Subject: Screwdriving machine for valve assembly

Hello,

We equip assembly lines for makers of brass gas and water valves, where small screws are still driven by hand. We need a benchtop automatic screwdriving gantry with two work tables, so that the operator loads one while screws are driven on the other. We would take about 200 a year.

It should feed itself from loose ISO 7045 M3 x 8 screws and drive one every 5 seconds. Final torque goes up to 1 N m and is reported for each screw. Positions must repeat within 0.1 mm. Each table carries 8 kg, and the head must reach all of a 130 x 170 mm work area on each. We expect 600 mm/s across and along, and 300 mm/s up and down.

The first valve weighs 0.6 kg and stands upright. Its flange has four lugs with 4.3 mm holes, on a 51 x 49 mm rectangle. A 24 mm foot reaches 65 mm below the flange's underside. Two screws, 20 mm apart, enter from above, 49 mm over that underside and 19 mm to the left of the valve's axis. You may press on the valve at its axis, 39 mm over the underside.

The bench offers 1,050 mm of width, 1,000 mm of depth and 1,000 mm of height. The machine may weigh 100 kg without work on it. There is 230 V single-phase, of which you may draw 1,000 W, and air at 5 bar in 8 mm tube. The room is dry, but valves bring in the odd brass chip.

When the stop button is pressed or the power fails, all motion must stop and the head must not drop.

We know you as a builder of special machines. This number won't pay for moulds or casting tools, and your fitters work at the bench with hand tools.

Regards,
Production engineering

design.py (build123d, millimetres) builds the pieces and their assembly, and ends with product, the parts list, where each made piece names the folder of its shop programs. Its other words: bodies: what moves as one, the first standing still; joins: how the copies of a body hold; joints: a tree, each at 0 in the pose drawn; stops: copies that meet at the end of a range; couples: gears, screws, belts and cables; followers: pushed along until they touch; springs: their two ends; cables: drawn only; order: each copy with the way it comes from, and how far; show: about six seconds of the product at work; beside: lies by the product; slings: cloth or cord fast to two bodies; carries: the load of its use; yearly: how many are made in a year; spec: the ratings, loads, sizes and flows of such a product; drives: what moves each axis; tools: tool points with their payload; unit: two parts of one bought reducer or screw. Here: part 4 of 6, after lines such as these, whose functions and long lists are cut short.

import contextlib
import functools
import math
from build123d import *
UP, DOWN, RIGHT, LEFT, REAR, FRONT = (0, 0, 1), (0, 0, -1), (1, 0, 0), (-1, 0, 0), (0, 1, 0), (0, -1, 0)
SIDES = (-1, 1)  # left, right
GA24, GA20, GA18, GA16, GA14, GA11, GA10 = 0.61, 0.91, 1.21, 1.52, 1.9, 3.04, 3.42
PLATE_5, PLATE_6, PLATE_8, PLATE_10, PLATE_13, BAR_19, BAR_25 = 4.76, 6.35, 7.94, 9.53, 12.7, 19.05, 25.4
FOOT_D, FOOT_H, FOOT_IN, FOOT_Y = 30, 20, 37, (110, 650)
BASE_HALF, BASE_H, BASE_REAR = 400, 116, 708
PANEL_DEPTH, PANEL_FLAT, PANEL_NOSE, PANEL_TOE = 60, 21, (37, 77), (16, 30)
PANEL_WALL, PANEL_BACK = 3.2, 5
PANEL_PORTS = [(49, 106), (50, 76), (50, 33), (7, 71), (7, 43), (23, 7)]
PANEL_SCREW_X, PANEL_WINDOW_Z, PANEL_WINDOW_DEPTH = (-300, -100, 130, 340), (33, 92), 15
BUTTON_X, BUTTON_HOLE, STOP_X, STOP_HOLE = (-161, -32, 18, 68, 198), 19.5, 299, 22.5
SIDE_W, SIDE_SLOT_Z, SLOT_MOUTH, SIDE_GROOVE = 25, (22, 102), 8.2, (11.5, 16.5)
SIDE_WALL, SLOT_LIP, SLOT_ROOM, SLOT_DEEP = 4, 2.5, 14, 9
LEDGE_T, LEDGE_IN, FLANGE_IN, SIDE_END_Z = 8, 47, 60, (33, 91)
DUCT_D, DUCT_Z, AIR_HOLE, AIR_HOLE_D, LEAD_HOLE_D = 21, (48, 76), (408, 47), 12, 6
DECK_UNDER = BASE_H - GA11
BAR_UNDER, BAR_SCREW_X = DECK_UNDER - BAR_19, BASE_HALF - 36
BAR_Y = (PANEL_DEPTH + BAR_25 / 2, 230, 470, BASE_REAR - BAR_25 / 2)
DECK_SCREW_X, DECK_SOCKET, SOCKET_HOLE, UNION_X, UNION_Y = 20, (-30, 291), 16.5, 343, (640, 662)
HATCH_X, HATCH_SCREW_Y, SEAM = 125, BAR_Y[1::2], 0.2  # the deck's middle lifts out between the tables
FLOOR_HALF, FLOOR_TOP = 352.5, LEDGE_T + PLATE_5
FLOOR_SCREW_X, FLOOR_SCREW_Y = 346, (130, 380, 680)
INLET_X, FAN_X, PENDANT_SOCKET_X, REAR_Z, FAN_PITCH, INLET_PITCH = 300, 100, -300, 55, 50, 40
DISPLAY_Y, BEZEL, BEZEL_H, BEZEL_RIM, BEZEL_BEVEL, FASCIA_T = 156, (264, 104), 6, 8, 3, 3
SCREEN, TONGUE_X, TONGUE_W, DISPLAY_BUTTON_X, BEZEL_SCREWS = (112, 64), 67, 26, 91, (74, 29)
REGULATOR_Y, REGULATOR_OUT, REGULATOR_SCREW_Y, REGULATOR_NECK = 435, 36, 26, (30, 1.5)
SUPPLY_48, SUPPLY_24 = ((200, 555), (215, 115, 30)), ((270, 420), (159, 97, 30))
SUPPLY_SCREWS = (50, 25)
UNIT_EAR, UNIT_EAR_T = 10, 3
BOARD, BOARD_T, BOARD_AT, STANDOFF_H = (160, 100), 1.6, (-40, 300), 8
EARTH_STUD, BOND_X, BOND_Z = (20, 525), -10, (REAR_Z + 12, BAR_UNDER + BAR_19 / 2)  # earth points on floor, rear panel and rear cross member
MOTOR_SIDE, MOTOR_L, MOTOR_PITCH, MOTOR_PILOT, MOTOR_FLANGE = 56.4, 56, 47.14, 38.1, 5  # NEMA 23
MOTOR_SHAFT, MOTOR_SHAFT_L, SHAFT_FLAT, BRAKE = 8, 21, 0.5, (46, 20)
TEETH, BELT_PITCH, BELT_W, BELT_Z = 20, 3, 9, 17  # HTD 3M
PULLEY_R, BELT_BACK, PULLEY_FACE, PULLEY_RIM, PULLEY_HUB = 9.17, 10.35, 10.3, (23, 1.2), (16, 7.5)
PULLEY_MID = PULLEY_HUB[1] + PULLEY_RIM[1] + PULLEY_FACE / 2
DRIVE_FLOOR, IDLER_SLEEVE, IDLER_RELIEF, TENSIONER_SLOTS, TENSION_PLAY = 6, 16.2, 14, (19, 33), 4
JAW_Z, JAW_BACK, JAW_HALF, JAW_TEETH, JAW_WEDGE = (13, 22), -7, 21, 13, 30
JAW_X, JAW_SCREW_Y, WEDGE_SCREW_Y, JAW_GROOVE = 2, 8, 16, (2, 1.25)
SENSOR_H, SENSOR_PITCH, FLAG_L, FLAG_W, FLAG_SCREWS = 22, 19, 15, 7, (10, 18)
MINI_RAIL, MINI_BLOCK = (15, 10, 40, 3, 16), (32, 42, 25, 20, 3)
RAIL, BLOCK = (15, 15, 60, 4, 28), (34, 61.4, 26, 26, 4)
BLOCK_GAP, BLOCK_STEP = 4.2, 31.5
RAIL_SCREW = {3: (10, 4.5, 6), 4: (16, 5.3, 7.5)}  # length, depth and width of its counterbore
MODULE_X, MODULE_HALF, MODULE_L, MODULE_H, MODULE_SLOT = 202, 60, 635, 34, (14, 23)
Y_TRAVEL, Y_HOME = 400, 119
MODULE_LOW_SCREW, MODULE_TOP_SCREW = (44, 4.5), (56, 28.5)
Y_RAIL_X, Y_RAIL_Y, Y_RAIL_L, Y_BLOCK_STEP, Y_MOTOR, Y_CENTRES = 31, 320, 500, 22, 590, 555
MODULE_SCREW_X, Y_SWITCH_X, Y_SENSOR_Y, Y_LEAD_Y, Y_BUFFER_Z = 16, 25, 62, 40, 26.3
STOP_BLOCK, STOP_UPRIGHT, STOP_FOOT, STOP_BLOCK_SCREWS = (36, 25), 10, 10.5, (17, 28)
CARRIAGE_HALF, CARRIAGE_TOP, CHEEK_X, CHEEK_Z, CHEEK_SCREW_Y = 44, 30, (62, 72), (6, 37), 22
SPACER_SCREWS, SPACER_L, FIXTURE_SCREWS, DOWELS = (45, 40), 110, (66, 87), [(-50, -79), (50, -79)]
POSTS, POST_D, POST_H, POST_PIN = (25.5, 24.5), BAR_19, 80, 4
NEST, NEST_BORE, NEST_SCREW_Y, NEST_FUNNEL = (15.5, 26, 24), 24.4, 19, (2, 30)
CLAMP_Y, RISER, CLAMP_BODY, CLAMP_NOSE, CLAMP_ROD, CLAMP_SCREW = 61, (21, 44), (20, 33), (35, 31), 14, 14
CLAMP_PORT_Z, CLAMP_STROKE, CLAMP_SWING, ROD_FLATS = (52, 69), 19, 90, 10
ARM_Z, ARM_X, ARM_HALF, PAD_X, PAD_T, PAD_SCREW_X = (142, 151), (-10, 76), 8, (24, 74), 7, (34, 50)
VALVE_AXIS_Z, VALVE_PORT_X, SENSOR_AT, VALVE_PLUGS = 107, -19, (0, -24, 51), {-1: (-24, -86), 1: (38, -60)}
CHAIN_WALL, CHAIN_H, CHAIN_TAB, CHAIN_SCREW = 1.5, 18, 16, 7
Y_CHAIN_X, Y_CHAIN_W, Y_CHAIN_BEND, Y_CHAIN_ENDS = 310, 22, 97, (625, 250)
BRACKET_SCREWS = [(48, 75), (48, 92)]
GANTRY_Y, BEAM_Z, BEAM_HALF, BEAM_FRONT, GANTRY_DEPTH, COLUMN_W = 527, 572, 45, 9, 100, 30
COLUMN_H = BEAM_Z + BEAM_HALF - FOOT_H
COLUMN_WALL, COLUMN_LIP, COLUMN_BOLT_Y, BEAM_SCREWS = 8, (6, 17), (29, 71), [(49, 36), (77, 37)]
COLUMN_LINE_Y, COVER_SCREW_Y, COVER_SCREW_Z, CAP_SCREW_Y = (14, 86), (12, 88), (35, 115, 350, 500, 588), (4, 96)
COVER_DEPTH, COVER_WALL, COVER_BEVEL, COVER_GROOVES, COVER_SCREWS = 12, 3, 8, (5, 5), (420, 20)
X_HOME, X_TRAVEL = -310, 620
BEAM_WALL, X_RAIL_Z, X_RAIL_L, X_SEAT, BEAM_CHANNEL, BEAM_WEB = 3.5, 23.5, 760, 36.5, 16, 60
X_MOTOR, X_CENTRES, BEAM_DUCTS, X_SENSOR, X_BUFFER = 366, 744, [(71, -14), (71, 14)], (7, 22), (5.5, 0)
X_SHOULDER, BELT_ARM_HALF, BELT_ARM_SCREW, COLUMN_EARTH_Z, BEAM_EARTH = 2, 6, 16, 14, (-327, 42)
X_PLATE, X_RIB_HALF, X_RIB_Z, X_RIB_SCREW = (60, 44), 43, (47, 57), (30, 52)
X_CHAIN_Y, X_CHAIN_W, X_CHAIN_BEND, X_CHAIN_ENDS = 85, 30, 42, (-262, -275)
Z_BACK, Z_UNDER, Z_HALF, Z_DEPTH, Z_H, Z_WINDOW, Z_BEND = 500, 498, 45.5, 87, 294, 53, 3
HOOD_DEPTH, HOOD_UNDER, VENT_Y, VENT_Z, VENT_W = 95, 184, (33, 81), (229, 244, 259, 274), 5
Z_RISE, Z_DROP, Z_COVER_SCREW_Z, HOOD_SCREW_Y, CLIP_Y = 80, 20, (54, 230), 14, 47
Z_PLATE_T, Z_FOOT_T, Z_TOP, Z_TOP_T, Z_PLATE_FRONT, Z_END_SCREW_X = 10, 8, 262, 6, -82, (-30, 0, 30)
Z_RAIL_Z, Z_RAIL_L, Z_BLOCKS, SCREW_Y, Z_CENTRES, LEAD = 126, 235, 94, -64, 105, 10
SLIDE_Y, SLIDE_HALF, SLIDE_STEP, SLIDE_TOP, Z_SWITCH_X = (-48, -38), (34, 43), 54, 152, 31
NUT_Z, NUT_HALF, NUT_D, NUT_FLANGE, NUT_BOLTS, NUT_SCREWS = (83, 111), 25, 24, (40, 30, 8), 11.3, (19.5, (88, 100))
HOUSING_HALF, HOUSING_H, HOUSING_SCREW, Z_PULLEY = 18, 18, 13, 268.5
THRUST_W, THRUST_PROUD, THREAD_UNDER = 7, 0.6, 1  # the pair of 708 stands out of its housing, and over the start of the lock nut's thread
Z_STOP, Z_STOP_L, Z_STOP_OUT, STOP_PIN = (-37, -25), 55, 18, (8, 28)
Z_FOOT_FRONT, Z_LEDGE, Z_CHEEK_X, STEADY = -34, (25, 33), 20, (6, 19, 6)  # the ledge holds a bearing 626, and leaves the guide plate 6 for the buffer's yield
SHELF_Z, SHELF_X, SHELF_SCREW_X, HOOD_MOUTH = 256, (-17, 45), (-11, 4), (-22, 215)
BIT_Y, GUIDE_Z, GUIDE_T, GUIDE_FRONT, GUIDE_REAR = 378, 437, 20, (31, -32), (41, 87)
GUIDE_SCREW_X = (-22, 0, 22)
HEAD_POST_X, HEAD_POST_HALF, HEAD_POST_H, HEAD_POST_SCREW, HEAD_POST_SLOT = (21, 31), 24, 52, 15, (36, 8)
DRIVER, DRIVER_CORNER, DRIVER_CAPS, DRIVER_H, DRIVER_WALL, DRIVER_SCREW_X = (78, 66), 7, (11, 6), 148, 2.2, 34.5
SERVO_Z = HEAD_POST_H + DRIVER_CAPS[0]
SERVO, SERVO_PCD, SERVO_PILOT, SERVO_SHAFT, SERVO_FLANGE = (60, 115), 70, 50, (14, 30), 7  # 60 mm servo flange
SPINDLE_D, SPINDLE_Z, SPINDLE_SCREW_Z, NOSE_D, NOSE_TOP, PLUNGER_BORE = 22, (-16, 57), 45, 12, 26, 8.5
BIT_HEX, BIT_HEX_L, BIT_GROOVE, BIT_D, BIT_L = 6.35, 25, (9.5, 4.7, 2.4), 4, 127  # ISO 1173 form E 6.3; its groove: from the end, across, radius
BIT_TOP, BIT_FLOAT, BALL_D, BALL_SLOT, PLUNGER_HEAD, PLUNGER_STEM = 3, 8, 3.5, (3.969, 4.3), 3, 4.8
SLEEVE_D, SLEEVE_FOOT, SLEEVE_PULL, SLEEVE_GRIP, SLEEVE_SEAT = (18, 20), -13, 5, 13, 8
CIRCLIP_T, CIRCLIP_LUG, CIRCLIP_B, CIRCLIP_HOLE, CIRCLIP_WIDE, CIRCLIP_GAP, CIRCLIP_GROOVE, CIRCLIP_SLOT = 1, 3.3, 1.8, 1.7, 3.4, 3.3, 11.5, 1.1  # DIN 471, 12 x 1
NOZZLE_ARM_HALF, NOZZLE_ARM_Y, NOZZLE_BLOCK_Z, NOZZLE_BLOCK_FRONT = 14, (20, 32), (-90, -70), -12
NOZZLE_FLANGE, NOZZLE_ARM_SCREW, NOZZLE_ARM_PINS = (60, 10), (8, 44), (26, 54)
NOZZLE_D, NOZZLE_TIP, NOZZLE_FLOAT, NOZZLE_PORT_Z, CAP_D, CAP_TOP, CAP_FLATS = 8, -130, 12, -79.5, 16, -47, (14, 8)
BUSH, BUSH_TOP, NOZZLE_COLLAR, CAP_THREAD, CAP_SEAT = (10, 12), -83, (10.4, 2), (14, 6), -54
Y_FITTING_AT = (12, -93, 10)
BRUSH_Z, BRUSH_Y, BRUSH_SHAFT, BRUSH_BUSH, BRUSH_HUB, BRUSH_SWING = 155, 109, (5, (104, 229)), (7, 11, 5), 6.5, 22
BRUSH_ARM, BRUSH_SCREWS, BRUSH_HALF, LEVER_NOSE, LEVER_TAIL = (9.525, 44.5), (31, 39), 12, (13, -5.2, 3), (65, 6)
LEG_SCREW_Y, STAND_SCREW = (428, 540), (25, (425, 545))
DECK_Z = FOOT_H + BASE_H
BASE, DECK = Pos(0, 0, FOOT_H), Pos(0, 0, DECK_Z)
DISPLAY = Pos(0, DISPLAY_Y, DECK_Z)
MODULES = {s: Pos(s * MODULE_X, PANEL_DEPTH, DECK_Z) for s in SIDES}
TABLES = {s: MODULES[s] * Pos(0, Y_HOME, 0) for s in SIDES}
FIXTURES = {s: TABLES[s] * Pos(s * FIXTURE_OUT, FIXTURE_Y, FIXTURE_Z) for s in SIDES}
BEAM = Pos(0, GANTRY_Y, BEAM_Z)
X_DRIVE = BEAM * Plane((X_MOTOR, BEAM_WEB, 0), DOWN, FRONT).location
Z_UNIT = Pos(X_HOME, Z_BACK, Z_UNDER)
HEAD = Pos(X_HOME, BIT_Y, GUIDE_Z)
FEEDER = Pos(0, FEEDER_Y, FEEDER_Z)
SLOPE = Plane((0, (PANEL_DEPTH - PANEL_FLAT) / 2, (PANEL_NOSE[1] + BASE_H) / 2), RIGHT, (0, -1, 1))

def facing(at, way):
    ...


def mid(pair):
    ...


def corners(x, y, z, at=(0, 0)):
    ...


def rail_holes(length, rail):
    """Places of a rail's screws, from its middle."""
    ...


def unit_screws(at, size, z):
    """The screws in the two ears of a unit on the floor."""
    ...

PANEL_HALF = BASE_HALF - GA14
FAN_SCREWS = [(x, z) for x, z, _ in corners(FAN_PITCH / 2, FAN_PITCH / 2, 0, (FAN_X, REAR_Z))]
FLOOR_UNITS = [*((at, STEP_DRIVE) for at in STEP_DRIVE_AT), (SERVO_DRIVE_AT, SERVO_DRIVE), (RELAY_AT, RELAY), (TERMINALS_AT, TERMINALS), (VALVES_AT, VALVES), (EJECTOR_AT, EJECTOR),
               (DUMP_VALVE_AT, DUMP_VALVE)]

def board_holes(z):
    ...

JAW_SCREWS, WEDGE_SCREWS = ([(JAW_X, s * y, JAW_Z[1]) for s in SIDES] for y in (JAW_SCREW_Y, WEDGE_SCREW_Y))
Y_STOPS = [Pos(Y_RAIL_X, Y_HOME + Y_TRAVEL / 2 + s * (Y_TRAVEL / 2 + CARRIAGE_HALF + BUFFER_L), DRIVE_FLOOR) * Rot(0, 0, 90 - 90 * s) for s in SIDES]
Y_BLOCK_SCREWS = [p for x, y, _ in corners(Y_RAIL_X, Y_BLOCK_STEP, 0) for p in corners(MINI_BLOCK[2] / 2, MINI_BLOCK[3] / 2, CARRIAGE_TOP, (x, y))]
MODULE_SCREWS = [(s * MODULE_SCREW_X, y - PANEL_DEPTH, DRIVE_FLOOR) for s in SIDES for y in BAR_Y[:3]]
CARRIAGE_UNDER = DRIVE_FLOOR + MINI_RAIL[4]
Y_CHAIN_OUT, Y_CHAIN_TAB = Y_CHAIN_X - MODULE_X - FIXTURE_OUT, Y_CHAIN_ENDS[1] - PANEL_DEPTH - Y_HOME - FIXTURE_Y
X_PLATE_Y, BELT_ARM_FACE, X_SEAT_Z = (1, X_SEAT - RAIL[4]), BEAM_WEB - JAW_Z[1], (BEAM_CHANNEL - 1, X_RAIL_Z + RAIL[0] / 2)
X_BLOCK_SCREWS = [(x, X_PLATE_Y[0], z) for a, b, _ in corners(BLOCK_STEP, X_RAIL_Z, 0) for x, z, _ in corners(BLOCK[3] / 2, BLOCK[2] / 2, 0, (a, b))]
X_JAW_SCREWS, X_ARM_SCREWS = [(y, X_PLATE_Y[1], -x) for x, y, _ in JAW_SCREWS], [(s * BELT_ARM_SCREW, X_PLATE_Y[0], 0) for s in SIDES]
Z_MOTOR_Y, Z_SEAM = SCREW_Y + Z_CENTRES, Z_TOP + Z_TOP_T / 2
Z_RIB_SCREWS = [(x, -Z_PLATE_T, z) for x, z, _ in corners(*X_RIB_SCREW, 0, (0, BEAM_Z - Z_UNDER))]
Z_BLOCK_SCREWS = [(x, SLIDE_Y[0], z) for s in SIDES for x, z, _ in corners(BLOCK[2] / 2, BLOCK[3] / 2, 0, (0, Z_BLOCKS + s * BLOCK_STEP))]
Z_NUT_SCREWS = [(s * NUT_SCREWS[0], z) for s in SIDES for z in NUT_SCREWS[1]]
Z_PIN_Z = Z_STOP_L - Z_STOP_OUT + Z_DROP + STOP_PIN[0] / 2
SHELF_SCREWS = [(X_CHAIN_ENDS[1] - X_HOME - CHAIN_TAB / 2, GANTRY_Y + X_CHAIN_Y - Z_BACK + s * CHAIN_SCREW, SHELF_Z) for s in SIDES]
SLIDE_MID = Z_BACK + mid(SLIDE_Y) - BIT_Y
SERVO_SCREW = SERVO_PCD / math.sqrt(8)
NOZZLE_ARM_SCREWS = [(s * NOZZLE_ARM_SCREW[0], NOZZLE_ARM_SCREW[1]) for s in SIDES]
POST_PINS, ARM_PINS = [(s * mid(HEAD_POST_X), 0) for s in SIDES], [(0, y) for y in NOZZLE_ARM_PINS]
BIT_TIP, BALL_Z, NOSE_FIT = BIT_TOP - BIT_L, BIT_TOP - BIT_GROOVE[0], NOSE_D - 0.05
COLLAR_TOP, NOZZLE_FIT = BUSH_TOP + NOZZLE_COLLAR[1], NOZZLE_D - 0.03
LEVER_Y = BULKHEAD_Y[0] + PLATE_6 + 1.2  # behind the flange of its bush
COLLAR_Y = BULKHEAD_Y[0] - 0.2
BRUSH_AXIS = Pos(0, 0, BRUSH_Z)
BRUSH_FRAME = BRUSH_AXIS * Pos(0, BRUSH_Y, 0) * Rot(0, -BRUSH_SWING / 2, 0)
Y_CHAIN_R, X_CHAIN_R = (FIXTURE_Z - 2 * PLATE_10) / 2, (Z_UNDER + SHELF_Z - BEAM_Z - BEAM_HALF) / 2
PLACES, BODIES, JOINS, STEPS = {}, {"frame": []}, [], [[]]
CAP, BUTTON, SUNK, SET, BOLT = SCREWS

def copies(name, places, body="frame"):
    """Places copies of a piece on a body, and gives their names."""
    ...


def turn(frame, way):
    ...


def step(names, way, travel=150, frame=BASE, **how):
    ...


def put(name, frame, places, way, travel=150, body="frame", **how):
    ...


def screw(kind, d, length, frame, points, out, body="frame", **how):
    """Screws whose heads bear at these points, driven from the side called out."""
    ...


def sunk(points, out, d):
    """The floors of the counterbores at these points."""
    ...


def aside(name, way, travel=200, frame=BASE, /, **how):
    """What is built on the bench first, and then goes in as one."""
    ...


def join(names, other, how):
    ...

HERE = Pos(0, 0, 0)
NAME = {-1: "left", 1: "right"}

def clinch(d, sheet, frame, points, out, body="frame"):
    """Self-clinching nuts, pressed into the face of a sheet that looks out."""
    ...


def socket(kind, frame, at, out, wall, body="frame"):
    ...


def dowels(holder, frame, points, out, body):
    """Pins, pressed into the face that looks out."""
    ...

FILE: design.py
def earth(frame, at, out, along):
    """A ring terminal under its screw; its wire leaves along the face."""
    put("Earth lug", frame, [Plane(at, Vector(along).cross(Vector(out)), out).location], out, 30)
    screw(BUTTON, 4, 8, frame, [Vector(at) + Vector(out)], out)

def fit_base():
    put("Left side", BASE, [Pos(-BASE_HALF, 0, 0)], UP)
    put("Right side", BASE, [Pos(BASE_HALF, 0, 0)], UP)
    put("Foot", BASE, [Pos(s * (BASE_HALF - FOOT_IN), y, 0) for s in SIDES for y in FOOT_Y], DOWN, 30)
    in_slot = lambda s, y, z: Plane((s * (BASE_HALF - SLOT_LIP), y, z), UP, (s, 0, 0)).location
    for y in (REGULATOR_Y - REGULATOR_SCREW_Y, REGULATOR_Y + REGULATOR_SCREW_Y):
        put("Regulator slot nut", BASE, [in_slot(-1, y, SIDE_SLOT_Z[1])], REAR, 330)
    for y in COLUMN_BOLT_Y:
        put("Column slot nut", BASE, [in_slot(s, GANTRY_Y + y, z) for s in SIDES for z in SIDE_SLOT_Z], REAR, 180)
    with aside("floor with electrics", UP):
        put("Floor", BASE, [HERE], UP)
        for name, (at, _) in (("Motor supply", SUPPLY_48), ("Control supply", SUPPLY_24)):
            put(name, BASE, [Pos(*at, FLOOR_TOP)], UP)
            screw(BUTTON, 4, 10, BASE, corners(*SUPPLY_SCREWS, LEDGE_T, at), DOWN)
        for name, (at, _) in zip(["Stepper drive"] * 4 + ["Servo drive", "Safety relay", "Mains terminals", "Valve manifold", "Ejector", "Dump valve"], FLOOR_UNITS):
            put(name, BASE, [Pos(*at, FLOOR_TOP)], UP)
        screw(BUTTON, 4, 8, BASE, [p for at, size in FLOOR_UNITS for p in unit_screws(at, size, FLOOR_TOP + UNIT_EAR_T)], UP)
        put("Earth lug", BASE, [Pos(*EARTH_STUD, FLOOR_TOP)], UP, 40)
        screw(BUTTON, 4, 6, BASE, [(*EARTH_STUD, FLOOR_TOP + 1)], UP)
        put("Standoff", BASE, [Pos(p) for p in board_holes(FLOOR_TOP)], UP, 40)
        put("Motion board", BASE, [Pos(*BOARD_AT, FLOOR_TOP + STANDOFF_H)], UP)
        screw(BUTTON, 3, 6, BASE, board_holes(FLOOR_TOP + STANDOFF_H + BOARD_T), UP)
    screw(BUTTON, 4, 12, BASE, [(s * FLOOR_SCREW_X, y, 0) for s in SIDES for y in FLOOR_SCREW_Y], DOWN)
    put("Front member", BASE, [Pos(0, BAR_Y[0], BAR_UNDER)], UP)
    put("Cross member", BASE, [Pos(0, y, BAR_UNDER) for y in BAR_Y[1:]], UP)
    screw(CAP, 6, 20, BASE, sunk([(s * BAR_SCREW_X, y, DECK_UNDER) for s in SIDES for y in BAR_Y], UP, 6), UP)
    earth(BASE, (BOND_X, BASE_REAR - BAR_25, BOND_Z[1]), FRONT, RIGHT)
    with aside("front panel", FRONT):
        slope = BASE * SLOPE.location
        put("Front panel", BASE, [HERE], UP)
        put("Push button", slope, [Pos(x, 0, 0) for x in BUTTON_X], UP, 50)
        put("Push button nut", slope, [Pos(x, 0, -PANEL_WALL - 3) * Rot(0, 0, 30) for x in BUTTON_X], DOWN, 80)
        step(copies("Stop button collar", [slope * Pos(STOP_X, 0, 0)]) + copies("Stop button head", [slope * Pos(STOP_X, 0, 0)]), UP, 50, slope)
        put("Stop button ring", slope, [Pos(STOP_X, 0, -PANEL_WALL - 6)], DOWN, 80)
        put("Stop button contacts", slope, [Pos(STOP_X, 0, 0)], DOWN, 80)
        for s in SIDES:
            put("Panel cap", BASE, [Pos(PANEL_HALF if s > 0 else -BASE_HALF, 0, 0)], (s, 0, 0), 40)
            screw(BUTTON, 3, 8, BASE, [(s * BASE_HALF, y, z) for y, z in PANEL_PORTS], (s, 0, 0))
    screw(CAP, 5, 35, BASE, [(x, PANEL_DEPTH + BAR_25, BAR_UNDER + BAR_19 / 2) for x in PANEL_SCREW_X], REAR)
    for s in SIDES:
        put(NAME[s].title() + " deck", DECK, [HERE], UP)
    put("Deck union", DECK, [Pos(s * UNION_X, y, 0) for s in SIDES for y in UNION_Y], UP, 40)


def close_base():
    """Comes last of the frame, when all leads and tubes are plugged in; the carriages are pushed back for the bezel, with 24 V on their brakes."""
    with aside("rear panel", REAR):
        back = BASE_REAR + GA14
        put("Rear panel", BASE, [Pos(0, BASE_REAR, 0)], UP)
        clinch(3, "Rear panel-1", BASE, [(INLET_X + s * INLET_PITCH / 2, BASE_REAR, REAR_Z) for s in SIDES], FRONT)
        screw(BUTTON, 4, 8, BASE, [(BOND_X, back, BOND_Z[0])], REAR)
        put("Earth lug", BASE, [Plane((BOND_X, BASE_REAR, BOND_Z[0]), DOWN, FRONT).location], FRONT, 30)
        put("Nut M4", BASE, [facing((BOND_X, BASE_REAR - 1, BOND_Z[0]), FRONT)], FRONT, 20)
        put("Mains inlet", BASE, [Plane((INLET_X, back, REAR_Z), LEFT, REAR).location], REAR, 50)
        screw(BUTTON, 3, 8, BASE, [(INLET_X + s * INLET_PITCH / 2, back + 3, REAR_Z) for s in SIDES], REAR)
        put("Fan", BASE, [facing((FAN_X, BASE_REAR, REAR_Z), FRONT)], FRONT, 40)
        screw(BUTTON, 4, 20, BASE, [(x, back, z) for x, z in FAN_SCREWS], REAR)
        put("Nut M4", BASE, [facing((x, BASE_REAR - 13.5, z), FRONT) for x, z in FAN_SCREWS], FRONT, 20)
        socket("Round", BASE, (PENDANT_SOCKET_X, back, REAR_Z), REAR, GA14)
    screw(BUTTON, 4, 10, BASE, [(s * (BASE_HALF - SIDE_W / 2), back, z) for s in SIDES for z in SIDE_END_Z], REAR)
    for s in SIDES:
        with aside(NAME[s] + " hatch", UP):
            hatch = put(NAME[s].title() + " hatch", DECK, [HERE], UP)[0]
            clinch(4, hatch, DECK, [(s * STAND_SCREW[0], y, -GA11) for y in STAND_SCREW[1]], DOWN)
            if s < 0:
                socket("Presenter", DECK, (*DECK_SOCKET, 0), UP, GA11)
    screw(SUNK, 3, 10, DECK, [(s * DECK_SCREW_X, y, 0) for s in SIDES for y in HATCH_SCREW_Y], UP)
    with aside("bezel", UP, aside={name: [0, Y_TRAVEL / 2, 0] for s in SIDES for name in BODIES[NAME[s] + " table"]}):
        put("Bezel", DISPLAY, [HERE], UP)
        put("Display button", DISPLAY, [Pos(s * DISPLAY_BUTTON_X, 0, BEZEL_H) for s in SIDES], UP, 40)
        put("Display button nut", DISPLAY, [facing((s * DISPLAY_BUTTON_X, 0, 0), DOWN) for s in SIDES], DOWN, 40)
    screw(SUNK, 3, 6, DISPLAY, corners(*BEZEL_SCREWS, BEZEL_H - FASCIA_T), UP)
    put("Screen", DISPLAY, [Pos(0, 0, BEZEL_H - FASCIA_T - 1.5)], UP)
    join(put("Fascia", DISPLAY, [Pos(0, 0, BEZEL_H - FASCIA_T)], UP), "Bezel-1", "glue")


MOTORS = {}  # for each axis: the copies of its motor, shaft, pulleys and stops


def fit_motor(axis, frame, pulley_z, body="frame", names=("Stepper", "Stepper shaft", "Stepper brake"), length=10):
    """A stepper with its pulley, from behind the plate whose face is z = 0."""
    with aside(axis + " motor", DOWN, 120, frame):
        parts = step([copies(name, [frame], axis + " motor" if "shaft" in name else body)[0] for name in names], UP, 150, frame)
        wheel = put("Motor pulley", frame, [Pos(0, 0, pulley_z)], UP, 50, axis + " motor")
        screw(SET, 4, 4, frame, [(MOTOR_SHAFT / 2 - SHAFT_FLAT + 4, 0, pulley_z + PULLEY_HUB[1] / 2)], RIGHT, axis + " motor")
    screw(CAP, 5, length, frame, corners(MOTOR_PITCH / 2, MOTOR_PITCH / 2, -MOTOR_FLANGE), DOWN, body)
    MOTORS[axis] = {"frame": frame, "motor": parts[0], "shaft": parts[1], "pulley": wheel[0]}


def fit_belt_drive(axis, frame, centres, belt_name, home):
    fit_motor(axis, frame, BELT_Z - PULLEY_MID)
    axle = Pos(0, -centres, DRIVE_FLOOR + GA10)
    with aside(axis + " tensioner", UP, 150, frame):
        put("Tensioner", frame, [Pos(0, -centres, DRIVE_FLOOR)], UP)
        idler = step(copies("Idler", [frame * axle], axis + " idler") + copies("Idler bearings", [frame * axle]), UP, 150, frame)
        screw(BUTTON, 5, 25, frame * axle, [(0, 0, IDLER_SLEEVE)], UP)
        put("Nut M5", frame * axle, [facing((0, 0, -GA10), DOWN)], DOWN, 20)
    screw(CAP, 4, 8, frame, [(0, y - centres, DRIVE_FLOOR + GA10) for y in TENSIONER_SLOTS], UP)
    clamp = frame * Pos(0, home, 0)
    put("Belt yoke", clamp, [HERE], UP, 80, axis)
    loop = put(belt_name, frame, [Pos(0, 0, BELT_Z)], None, in_place="wound")
    with aside(axis + " belt jaw", UP, 80, frame):
        jaw = put("Belt jaw", clamp, [HERE], UP, body=axis)[0]
        dowels(jaw, clamp, [(JAW_X, 0, JAW_Z[1])], UP, axis)
    screw(CAP, 3, 12, clamp, sunk(WEDGE_SCREWS, UP, 3), UP, axis)
    MOTORS[axis].update(idler=idler[0], centres=centres, belt=loop[0], jaw=jaw)


def fit_rails(axis, frames, length, rail, size, steps, body, fixed="frame"):
    """Each rail comes with its two blocks, which are pushed aside for the screws under them."""
    screw_length, sink = RAIL_SCREW[rail[3]][:2]
    low, high = min(steps) - size[1] / 2 - 5, max(steps) + size[1] / 2 + 5
    for frame in frames:
        blocks = step(copies(axis + " rail", [frame], fixed) + copies(axis + " block", [frame * Pos(0, y, 0) for y in steps], body), UP, 150, frame)[1:]
        places = rail_holes(length, rail)
        screw(CAP, rail[3], screw_length, frame, [(0, y, rail[1] - sink) for y in places if not low < y < high], UP, fixed)
        for y in (y for y in places if low < y < high):
            push = y - low if y < 0 else y - high
            screw(CAP, rail[3], screw_length, frame, [(0, y, rail[1] - sink)], UP, fixed, aside={name: turn(frame, (0, push, 0)) for name in blocks})


def fit_switch(frame, body="frame", way=UP):
    put("Home switch", frame, [HERE], way, 40, body)
    screw(CAP, 3, 8, frame, [(s * SENSOR_PITCH / 2, 0, 3) for s in SIDES], UP, body)


def fit_flag(frame, body):
    put("Home flag", frame, [HERE], UP, 40, body)
    screw(BUTTON, 3, 6, frame, [(x, 0, GA20) for x in FLAG_SCREWS], UP, body)


def fit_buffer(axis, frame, body="frame"):
    _, cap = step(copies("Buffer", [frame], body) + copies("Buffer cap", [frame], body), UP, 40, frame)
    MOTORS[axis].setdefault("buffers", []).append(cap)


def fit_y_module(s):
    module, table, y = MODULES[s], TABLES[s], NAME[s] + " table"
    with aside(NAME[s] + " Y module", UP):
        body = put("Y body", module, [HERE], UP)[0]
        join(put("Lead bush", module, [Pos(-Y_RAIL_X, Y_LEAD_Y, DRIVE_FLOOR)], UP, 30), body, "press")
        fit_belt_drive(y, module * Pos(0, Y_MOTOR, 0), Y_CENTRES, "Y belt", Y_HOME - Y_MOTOR)
        fit_rails("Y", [module * Pos(k * Y_RAIL_X, Y_RAIL_Y, DRIVE_FLOOR) for k in SIDES], Y_RAIL_L, MINI_RAIL, MINI_BLOCK, [Y_HOME - Y_RAIL_Y + k * Y_BLOCK_STEP for k in SIDES], y)
        for end, stop in zip(("front", "rear"), Y_STOPS):
            with aside(f"{y} {end} stop", UP, 60):
                put("Stop block", module, [stop], UP)
                fit_buffer(y, module * stop * facing((0, 0, Y_BUFFER_Z - DRIVE_FLOOR), FRONT))
            screw(CAP, 5, 16, module * stop, [(0, at, STOP_FOOT) for at in STOP_BLOCK_SCREWS], UP)
        fit_switch(module * Pos(-Y_SWITCH_X, Y_SENSOR_Y, DRIVE_FLOOR))
        with aside(NAME[s] + " Y carriage", UP):
            MOTORS[y]["carriage"] = put("Y carriage", table, [HERE], UP, body=y)[0]
            fit_flag(table * Plane((-Y_SWITCH_X, -CARRIAGE_HALF, mid((CARRIAGE_UNDER, CARRIAGE_TOP))), RIGHT, FRONT).location, y)
        screw(CAP, 3, 8, table, sunk(Y_BLOCK_SCREWS, UP, 3), UP, y)
        screw(CAP, 3, 12, table, sunk([(a, b, CARRIAGE_TOP) for a, b, _ in JAW_SCREWS], UP, 3), UP, y)
    screw(BUTTON, 5, 18, module, MODULE_SCREWS, UP)
    put("Y cover", module, [HERE], UP)
    for end, out in ((0, FRONT), (MODULE_L, REAR)):
        put("Y end plate", module, [Pos(0, min(end, MODULE_L - GA11), 0)], out, 40)
        screw(BUTTON, 4, 10, module, [(k * MODULE_LOW_SCREW[0], end, MODULE_LOW_SCREW[1]) for k in SIDES], out)
        screw(BUTTON, 3, 10, module, [(k * MODULE_TOP_SCREW[0], end, MODULE_TOP_SCREW[1]) for k in SIDES], out)


def fit_table(s):
    table, fixture, y, clamp = TABLES[s], FIXTURES[s], NAME[s] + " table", NAME[s] + " clamp"
    under, out = -2 * PLATE_10, (s, 0, 0)
    put("Saddle", table, [Pos(0, 0, CHEEK_Z[1])], UP, body=y)
    screw(CAP, 4, 12, table, sunk(corners(mid(CHEEK_X), CHEEK_SCREW_Y, CHEEK_Z[1] + PLATE_8), UP, 4), UP, y)
    put("Table spacer", fixture, [Pos(k * SPACER_SCREWS[0], 0, under - BAR_19) for k in SIDES], UP, body=y)
    with aside(NAME[s] + " table plate", UP):
        plate = put("Table plate", fixture, [Pos(0, 0, -PLATE_10)], UP, body=y)[0]
        join(put("Fixture dowel", fixture, [Pos(a, b, under + 1) for a, b in DOWELS], UP, 40, y), plate, "press")
        with aside(NAME[s] + " chain bracket", DOWN, 40):
            bracket = put("Table chain bracket", fixture, [Pos(0, 0, under - GA14 / 2) * Rot(0, 90 - 90 * s, 0)], UP, body=y)[0]
            clinch(3, bracket, fixture, [(s * Y_CHAIN_OUT + k * CHAIN_SCREW, Y_CHAIN_TAB + CHAIN_TAB / 2, under - GA14) for k in SIDES], DOWN, y)
        screw(BUTTON, 4, 10, fixture, [(s * a, b, under - GA14) for a, b in BRACKET_SCREWS], DOWN, y)
    screw(CAP, 5, 30, fixture, sunk(corners(*SPACER_SCREWS, -PLATE_10), UP, 5), UP, y)
    with aside(NAME[s] + " fixture", UP):
        plate = put("Fixture plate", fixture, [HERE], UP, body=y)[0]
        join(put("Dowel bush", fixture, [Pos(a, b, -8) for a, b in DOWELS], UP, 40, y), plate, "press")
        posts = put("Locating post", fixture, [Pos(p) for p in corners(*POSTS, 0)], UP, body=y)
        screw(SUNK, 5, 20, fixture, corners(*POSTS, -PLATE_10), DOWN, y)
        put("Nest", fixture, [HERE], UP, body=y)
        screw(SUNK, 4, 20, fixture, [(0, k * NEST_SCREW_Y, -PLATE_10) for k in SIDES], DOWN, y)
        put("Clamp riser", fixture, [Pos(0, CLAMP_Y, 0)], UP, body=y)
        on_riser = fixture * Pos(0, CLAMP_Y, RISER[1])
        step(copies("Swing clamp", [on_riser * Rot(0, 0, 90 - 90 * s)], y) + copies("Swing clamp rod", [on_riser], clamp), UP)
        screw(SUNK, 5, 65, fixture, corners(CLAMP_SCREW, CLAMP_SCREW, -PLATE_10, (0, CLAMP_Y)), DOWN, y)
        put("Clamp fitting", fixture, [facing((s * CLAMP_BODY[0], CLAMP_Y, z), out) for z in CLAMP_PORT_Z], out, 30, y)
        with aside(NAME[s] + " clamp arm", UP, 40):
            put("Clamp arm", fixture, [Pos(0, CLAMP_Y, ARM_Z[0])], UP, body=clamp)
            put("Clamp pad", fixture, [Pos(0, CLAMP_Y, ARM_Z[0])], DOWN, 30, clamp)
            screw(CAP, 3, 8, fixture, sunk([(a, CLAMP_Y, ARM_Z[0] - PAD_T) for a in PAD_SCREW_X], DOWN, 3), DOWN, clamp)
        screw(CAP, 6, 16, fixture, [(0, CLAMP_Y, ARM_Z[1])], UP, clamp)
    screw(CAP, 5, 12, fixture, sunk(corners(*FIXTURE_SCREWS, 0), UP, 5), UP, y)
    put("Y chain", Pos(s * Y_CHAIN_X, Y_CHAIN_BEND, DECK_Z), [Rot(0, 0, -90)], None, in_place="threaded")  # laid link by link
    for end, z, body in ((Y_CHAIN_ENDS[0], 0, "frame"), (Y_CHAIN_ENDS[1], 2 * Y_CHAIN_R, y)):
        screw(BUTTON, 3, 6, Pos(s * Y_CHAIN_X, end + CHAIN_TAB / 2, DECK_Z + z), [(k * CHAIN_SCREW, 0, CHAIN_WALL) for k in SIDES], UP, body)
    valve = step(copies("Valve", [fixture], y) + copies("Valve switch", [fixture], y), UP)[0]
    JOINS.extend([valve, post, "rests"] for post in posts)
    join(put("Valve plug", fixture, [Pos(*VALVE_PLUGS[s], 0)], UP, body=y), plate, "rests")


def fit_gantry():
    along = lambda z: BEAM * Plane((0, X_SEAT, z), UP, FRONT).location  # its y runs toward -x
    with aside("gantry", UP, 650):
        put("Beam", BEAM, [HERE], UP)
        fit_belt_drive("x", X_DRIVE, X_CENTRES, "X belt", X_HOME - X_MOTOR)
        fit_rails("X", [along(s * X_RAIL_Z) for s in SIDES], X_RAIL_L, RAIL, BLOCK, [s * BLOCK_STEP - X_HOME for s in SIDES], "x")
        carriage = BEAM * Pos(X_HOME, 0, 0)
        with aside("belt arm", FRONT):
            dowels(put("Belt arm", carriage, [HERE], UP, body="x")[0], carriage, [(0, X_PLATE_Y[1], 0)], FRONT, "x")
        screw(CAP, 3, 35, carriage, sunk(X_JAW_SCREWS, FRONT, 3), FRONT, "x")
        with aside("X carriage", FRONT):
            MOTORS["x"]["carriage"] = put("X carriage", carriage, [HERE], UP, body="x")[0]
            fit_flag(carriage * Plane((-X_PLATE[0], mid(X_PLATE_Y), X_SENSOR[1]), UP, LEFT).location, "x")
        screw(CAP, 4, 8, carriage, sunk(X_BLOCK_SCREWS, FRONT, 4), FRONT, "x")
        screw(CAP, 4, 12, carriage, sunk(X_ARM_SCREWS, FRONT, 4), FRONT, "x")
        join(put("Mouth liner", BEAM, [Pos(0, 0, BEAM_HALF)], UP, 30), "Beam-1", "press")
        earth(BEAM, (*BEAM_EARTH, BEAM_HALF), UP, REAR)
        for s in SIDES:
            inward = (-s, 0, 0)
            with aside(NAME[s] + " column", (s, 0, 0), 60):
                put(NAME[s].title() + " column", BASE, [Pos(s * BASE_HALF, GANTRY_Y, 0)], UP)
                fit_buffer("x", BEAM * facing((s * BASE_HALF, *X_BUFFER), inward))
                if s < 0:
                    fit_switch(BEAM * Plane((-BASE_HALF, *X_SENSOR), UP, RIGHT).location)
            screw(CAP, 6, 20, BEAM, [(s * (BASE_HALF + COLUMN_WALL), y, k * z) for y, z in BEAM_SCREWS for k in SIDES], (s, 0, 0))
    for s in SIDES:
        out, face = (s, 0, 0), s * (BASE_HALF + COLUMN_W + GA14)
        screw(CAP, 8, 16, BASE, [(s * (BASE_HALF + COLUMN_WALL), GANTRY_Y + y, z) for y in COLUMN_BOLT_Y for z in SIDE_SLOT_Z], out)
        ducts = [(GANTRY_DEPTH / 2, FOOT_H + z, "Long bush") for z in DUCT_Z] + [(y, BEAM_Z + z, "Short bush") for y, z in BEAM_DUCTS]
        for y, z, name in ducts:
            join(put(name, HERE, [facing((s * (BASE_HALF + COLUMN_WALL), GANTRY_Y + y, z), out)], out, 70), NAME[s].title() + " column-1", "press")
        earth(BASE, (s * (BASE_HALF + COLUMN_WALL), GANTRY_Y + GANTRY_DEPTH / 2, COLUMN_EARTH_Z), out, UP)
        put("Column cover", BASE, [Pos(min(face, face - s * GA14), GANTRY_Y, 0)], out, 40)
        screw(BUTTON, 3, 8, BASE, [(face, GANTRY_Y + y, z) for y in COVER_SCREW_Y for z in COVER_SCREW_Z], out)
        cap = BASE * Pos(s * (BASE_HALF + COLUMN_W / 2), GANTRY_Y, COLUMN_H)
        put("Column cap", cap, [HERE], UP, 40)
        screw(BUTTON, 3, 8, cap, [(0, y, GA14) for y in CAP_SCREW_Y], UP)
    put("Beam cover", BEAM, [HERE], FRONT, 60)
    screw(SUNK, 4, 20, BEAM, [(x, -COVER_DEPTH, z) for x, z, _ in corners(*COVER_SCREWS, 0)], FRONT)
    join(put("Air bush", BASE, [facing((-BASE_HALF, *AIR_HOLE), LEFT)], LEFT, 40), "Left side-1", "press")
    regulator = BASE * Pos(-BASE_HALF - REGULATOR_OUT, REGULATOR_Y, BASE_H - 1)
    put("Regulator bracket", regulator, [HERE], LEFT, 60)
    screw(CAP, 5, 10, BASE, [(-BASE_HALF - 2, REGULATOR_Y + s * REGULATOR_SCREW_Y, SIDE_SLOT_Z[1]) for s in SIDES], LEFT)
    put("Regulator", regulator, [HERE], None, path=[[0, 0, -45], [-80, 0, 0]])
    for part, way in (("ring", UP), ("bowl", DOWN), ("gauge", LEFT)):
        put("Regulator " + part, regulator, [HERE], way, 45 if way == UP else 20)


def bearing(name, frame, z, way, bodies):
    return step([copies(f"{name} {ring} ring", [frame * Pos(0, 0, z)], body)[0] for ring, body in zip(("inner", "outer"), bodies)], way, 60, frame)


def fit_z_unit():
    on_screw, slide_y = Z_UNIT * Pos(0, SCREW_Y, 0), mid(SLIDE_Y)
    put("Z back plate", Z_UNIT, [HERE], FRONT, body="x")
    screw(CAP, 5, 16, Z_UNIT, sunk(Z_RIB_SCREWS, FRONT, 5), FRONT, "x")
    fit_rails("Z", [Z_UNIT * Plane((0, -Z_PLATE_T, Z_RAIL_Z), RIGHT, FRONT).location], Z_RAIL_L, RAIL, BLOCK, [Z_BLOCKS - Z_RAIL_Z + s * BLOCK_STEP for s in SIDES], "z", "x")
    with aside("Z slide", FRONT):
        put("Z slide", Z_UNIT, [HERE], UP, body="z")
        join(put("Z stop pin", Z_UNIT, [facing((Z_STOP[0], SLIDE_Y[0], Z_PIN_Z), REAR)], REAR, 40, "z"), "Z slide-1", "press")
        fit_flag(Z_UNIT * Pos(-Z_SWITCH_X, slide_y, SLIDE_TOP), "z")
    screw(CAP, 4, 10, Z_UNIT, sunk(Z_BLOCK_SCREWS, FRONT, 4), FRONT, "z")
    with aside("Z drive", UP, 320):
        step(copies("Ball screw", [on_screw], "z screw") + copies("Ball nut", [on_screw * Pos(0, 0, NUT_Z[1])], "z"), UP)
        put("Nut block", on_screw, [Pos(0, 0, NUT_Z[1])], DOWN, 160, "z")
        screw(CAP, 4, 16, on_screw, corners(NUT_BOLTS, NUT_BOLTS, NUT_Z[1] + NUT_FLANGE[2]), UP, "z")
        put("Bearing housing", on_screw, [Pos(0, 0, Z_TOP - THRUST_PROUD)], UP, 60, "x")
        for z in (Z_TOP - 2 * THRUST_W, Z_TOP - THRUST_W):
            bearing("Thrust bearing", on_screw, z, UP, ("z screw", "x"))
        put("Lock nut", on_screw, [Pos(0, 0, Z_TOP)], UP, 40, "z screw")
        with aside("Z top plate", UP, 60):
            put("Z top plate", Z_UNIT, [Pos(0, 0, Z_TOP)], UP, body="x")
            fit_motor("z", Z_UNIT * Pos(0, Z_MOTOR_Y, Z_TOP), Z_PULLEY - Z_TOP, "x", ("Z stepper", "Z stepper shaft", "Z brake"), 16)
            put("Nut M5", Z_UNIT, [Pos(p) for p in corners(MOTOR_PITCH / 2, MOTOR_PITCH / 2, Z_TOP + Z_TOP_T, (0, Z_MOTOR_Y))], UP, 20, "x")
            fit_buffer("z", Z_UNIT * facing((Z_SWITCH_X, slide_y, Z_TOP), DOWN), "x")
            fit_switch(Z_UNIT * Plane((-Z_SWITCH_X, slide_y, Z_TOP), RIGHT, DOWN).location, "x")
        screw(CAP, 4, 16, on_screw, corners(HOUSING_SCREW, HOUSING_SCREW, Z_TOP + Z_TOP_T), UP, "x")
    screw(CAP, 5, 16, Z_UNIT, [(x, -Z_PLATE_T / 2, Z_TOP + Z_TOP_T) for x in Z_END_SCREW_X], UP, "x")
    screw(CAP, 4, 40, Z_UNIT, [(x, 2 * SCREW_Y - SLIDE_Y[0], z) for x, z in Z_NUT_SCREWS], FRONT, "z")
    put("Screw pulley", on_screw, [Pos(0, 0, Z_PULLEY)], UP, 40, "z screw")
    screw(SET, 4, 5, on_screw, [(3 - SHAFT_FLAT + 5, 0, Z_PULLEY + PULLEY_HUB[1] / 2)], RIGHT, "z screw")
    put("Z belt", Z_UNIT, [Pos(0, Z_MOTOR_Y, Z_PULLEY + PULLEY_MID)], None, body="x", in_place="wound")
    with aside("Z bottom plate", DOWN, 95):
        put("Z bottom plate", Z_UNIT, [HERE], UP, body="x")
        join(bearing("Steady bearing", on_screw, Z_LEDGE[1] - STEADY[2], UP, ("z screw", "x"))[:1], "Ball screw-1", "press")
    screw(SUNK, 5, 16, Z_UNIT, [(x / 2, -Z_PLATE_T / 2, 0) for x in Z_END_SCREW_X[::2]], DOWN, "x")
    put("Nut M5", Z_UNIT, [facing((*Z_STOP, 0), DOWN)], DOWN, 40, "x")
    MOTORS["z"]["stop"] = screw(BOLT, 5, Z_STOP_L, Z_UNIT, [(*Z_STOP, -Z_STOP_OUT)], DOWN, "x")[0]
    put("Z cover", Z_UNIT, [HERE], FRONT, 120, "x")
    put("Motor hood", Z_UNIT, [HERE], REAR, 120, "x")
    for s in SIDES:
        face = s * (Z_HALF + GA16)
        screw(BUTTON, 3, 6, Z_UNIT, [*((face, -Z_PLATE_T / 2, z) for z in Z_COVER_SCREW_Z), (face, HOOD_SCREW_Y, Z_SEAM)], (s, 0, 0), "x")
    join(put("Short bush", Z_UNIT, [facing((HOOD_MOUTH[0], HOOD_DEPTH, HOOD_MOUTH[1]), REAR)], REAR, 30, "x"), "Motor hood-1", "press")
    put("Tube clip", Z_UNIT, [Plane((-Z_HALF - GA16, CLIP_Y, Z_SEAM), UP, LEFT).location], LEFT, 30, "x")
    screw(BUTTON, 3, 8, Z_UNIT, [(-Z_HALF - GA16 - 1.5, CLIP_Y, Z_SEAM)], LEFT, "x")
    with aside("head chain bracket", REAR, 40):
        clinch(3, put("Head chain bracket", Z_UNIT, [HERE], UP, body="x")[0], Z_UNIT, [(x, y, z - GA16) for x, y, z in SHELF_SCREWS], DOWN, "x")
    screw(BUTTON, 3, 8, Z_UNIT, [(x, HOOD_DEPTH + GA16, Z_SEAM) for x in SHELF_SCREW_X], REAR, "x")
    put("X chain", BEAM, [Pos(X_CHAIN_BEND, X_CHAIN_Y, BEAM_HALF)], None, in_place="threaded")  # laid link by link
    screw(BUTTON, 3, 5, BEAM, [(X_CHAIN_ENDS[0] - CHAIN_TAB / 2, X_CHAIN_Y + s * CHAIN_SCREW, BEAM_HALF + CHAIN_WALL) for s in SIDES], UP)
    screw(BUTTON, 3, 5, Z_UNIT, [(x, y, z + CHAIN_WALL) for x, y, z in SHELF_SCREWS], UP, "x")


def fit_spindle():
    put("Spindle", HEAD, [HERE], UP, body="spindle")
    put("Bit plunger", HEAD, [HERE], UP, 60, "bit")
    put("Bit spring", HEAD, [Pos(0, 0, BIT_TOP + PLUNGER_HEAD)], UP, 60, "spindle")
    put("Bit", HEAD, [HERE], DOWN, 40, "bit")
    put("Chuck ball", HEAD, [Pos(BIT_GROOVE[1] / 2 + BALL_D / 2 + 0.02, 0, BALL_Z)], RIGHT, 10, "bit")
    put("Sleeve spring", HEAD, [Pos(0, 0, SLEEVE_SEAT)], DOWN, 160, "spindle")
    put("Pull sleeve", HEAD, [HERE], DOWN, 160, "sleeve")
    join(put("Circlip", HEAD, [Pos(0, 0, SLEEVE_FOOT - CIRCLIP_T)], DOWN, 120, "spindle"), "Spindle-1", "snap")

def fit_screwdriver():
    with aside("head", FRONT):
        put("Guide plate", HEAD, [HERE], UP, body="z")
        with aside("driver", UP):
            put("Driver flange", HEAD, [Pos(0, 0, SERVO_Z)], UP, body="z")
            for s, (x, y) in zip(SIDES, POST_PINS):
                with aside(NAME[s] + " driver post", DOWN, 60):
                    post = put("Driver post", HEAD, [Pos(x, y, 0)], UP, body="z")[0]
                    for z, out in ((0, DOWN), (HEAD_POST_H, UP)):
                        dowels(post, HEAD, [(x, y, z)], out, "z")
            screw(CAP, 4, 16, HEAD, sunk(corners(mid(HEAD_POST_X), HEAD_POST_SCREW, SERVO_Z), UP, 4), UP, "z")
            servo = HEAD * Plane((0, 0, SERVO_Z), FRONT, DOWN).location
            step(copies("Servo", [servo], "z") + copies("Servo shaft", [servo], "spindle"), UP)
            screw(CAP, 5, 16, HEAD, corners(SERVO_SCREW, SERVO_SCREW, SERVO_Z + SERVO_FLANGE), UP, "z")
            with aside("spindle", DOWN, 80):
                fit_spindle()
            screw(SET, 5, 5, HEAD, [(0, SHAFT_FLAT + 0.01 - SERVO_SHAFT[0] / 2 - 5, SPINDLE_SCREW_Z)], FRONT, "spindle")
            put("Driver cover", HEAD, [Pos(0, 0, SERVO_Z)], UP, 160, "z")
            screw(CAP, 3, 16, HEAD, sunk([(s * DRIVER_SCREW_X, 0, HEAD_POST_H) for s in SIDES], DOWN, 3), DOWN, "z")
            cap = HEAD * Pos(0, 0, SERVO_Z + DRIVER_H + DRIVER_CAPS[1])
            with aside("driver cap", UP, 60):
                put("Driver cap", cap, [Pos(0, 0, -DRIVER_CAPS[1])], UP, body="z")
                socket("Servo", cap, (0, 0, 0), UP, DRIVER_CAPS[1], "z")
            screw(SUNK, 3, 12, cap, [(s * DRIVER_SCREW_X, 0, 0) for s in SIDES], UP, "z")
        screw(CAP, 4, 25, HEAD, sunk(corners(mid(HEAD_POST_X), HEAD_POST_SCREW, -GUIDE_T), DOWN, 4), DOWN, "z")
    screw(CAP, 5, 25, HEAD, sunk([(x, SLIDE_MID, -GUIDE_T) for x in GUIDE_SCREW_X], DOWN, 5), DOWN, "z")
    with aside("nozzle", DOWN, 90):
        arm = put("Nozzle arm", HEAD, [HERE], UP, body="z")[0]
        dowels(arm, HEAD, [(x, y, -GUIDE_T) for x, y in ARM_PINS], UP, "z")
        join(put("Nozzle bush", HEAD, [Pos(0, 0, BUSH_TOP - BUSH[1])], DOWN, 30, "z"), arm, "press")
        put("Nozzle", HEAD, [HERE], UP, 120, "nozzle")
        put("Nozzle spring", HEAD, [Pos(0, 0, COLLAR_TOP)], UP, 80, "z")
        with aside("spring cap", UP, 80):
            put("Spring cap", HEAD, [HERE], UP, body="z")
            put("Bit seal", HEAD, [Pos(0, 0, CAP_SEAT + 0.95)], DOWN, 40, "z")
            put("Seal washer", HEAD, [Pos(0, 0, CAP_SEAT - 0.8)], DOWN, 40, "z")
        for s in SIDES:
            put("Nozzle elbow", HEAD, [Plane((s * NOZZLE_ARM_HALF, 0, NOZZLE_PORT_Z), (0, 0, s), (s, 0, 0)).location], (s, 0, 0), 30, "z")
    screw(CAP, 4, 20, HEAD, [(x, y, -GUIDE_T - NOZZLE_FLANGE[1]) for x, y in NOZZLE_ARM_SCREWS], DOWN, "z")
    put("Servo plug", cap, [HERE], UP, 40, "z")
    put("Y fitting", HEAD, [Pos(Y_FITTING_AT)], FRONT, 40, "z")


def fit_bush(wall, y, out):
    join(put("Brush bush", FEEDER * BRUSH_AXIS, [facing((0, y, 0), out)], out, 15), wall, "press")


def fit_brush():
    axis, arm = FEEDER * BRUSH_AXIS, FEEDER * BRUSH_FRAME
    grip = BRUSH_SHAFT[0] / 2 + 4
    put("Brush lever", axis, [Pos(0, LEVER_Y, 0)], UP, 40, "brush")
    put("Brush shaft", axis, [HERE], REAR, 140, "brush")
    screw(SET, 3, 4, axis, [(-grip, LEVER_Y + PLATE_6 / 2, 0)], LEFT, "brush")
    put("Brush collar", axis, [Plane((0, COLLAR_Y, 0), UP, FRONT).location], FRONT, 80, "brush")
    screw(SET, 3, 4, axis, [(0, COLLAR_Y - 3, grip)], UP, "brush")
    with aside("brush", FRONT, 30):
        put("Brush arm", arm, [HERE], UP, body="brush")
        put("Brush", arm, [HERE], RIGHT, 30, "brush")
        screw(BUTTON, 3, 8, arm, [(BRUSH_ARM[0] / 2 + 2, 0, -z) for z in BRUSH_SCREWS], RIGHT, "brush")
    screw(SET, 3, 4, arm, [(0, 0, grip)], UP, "brush")
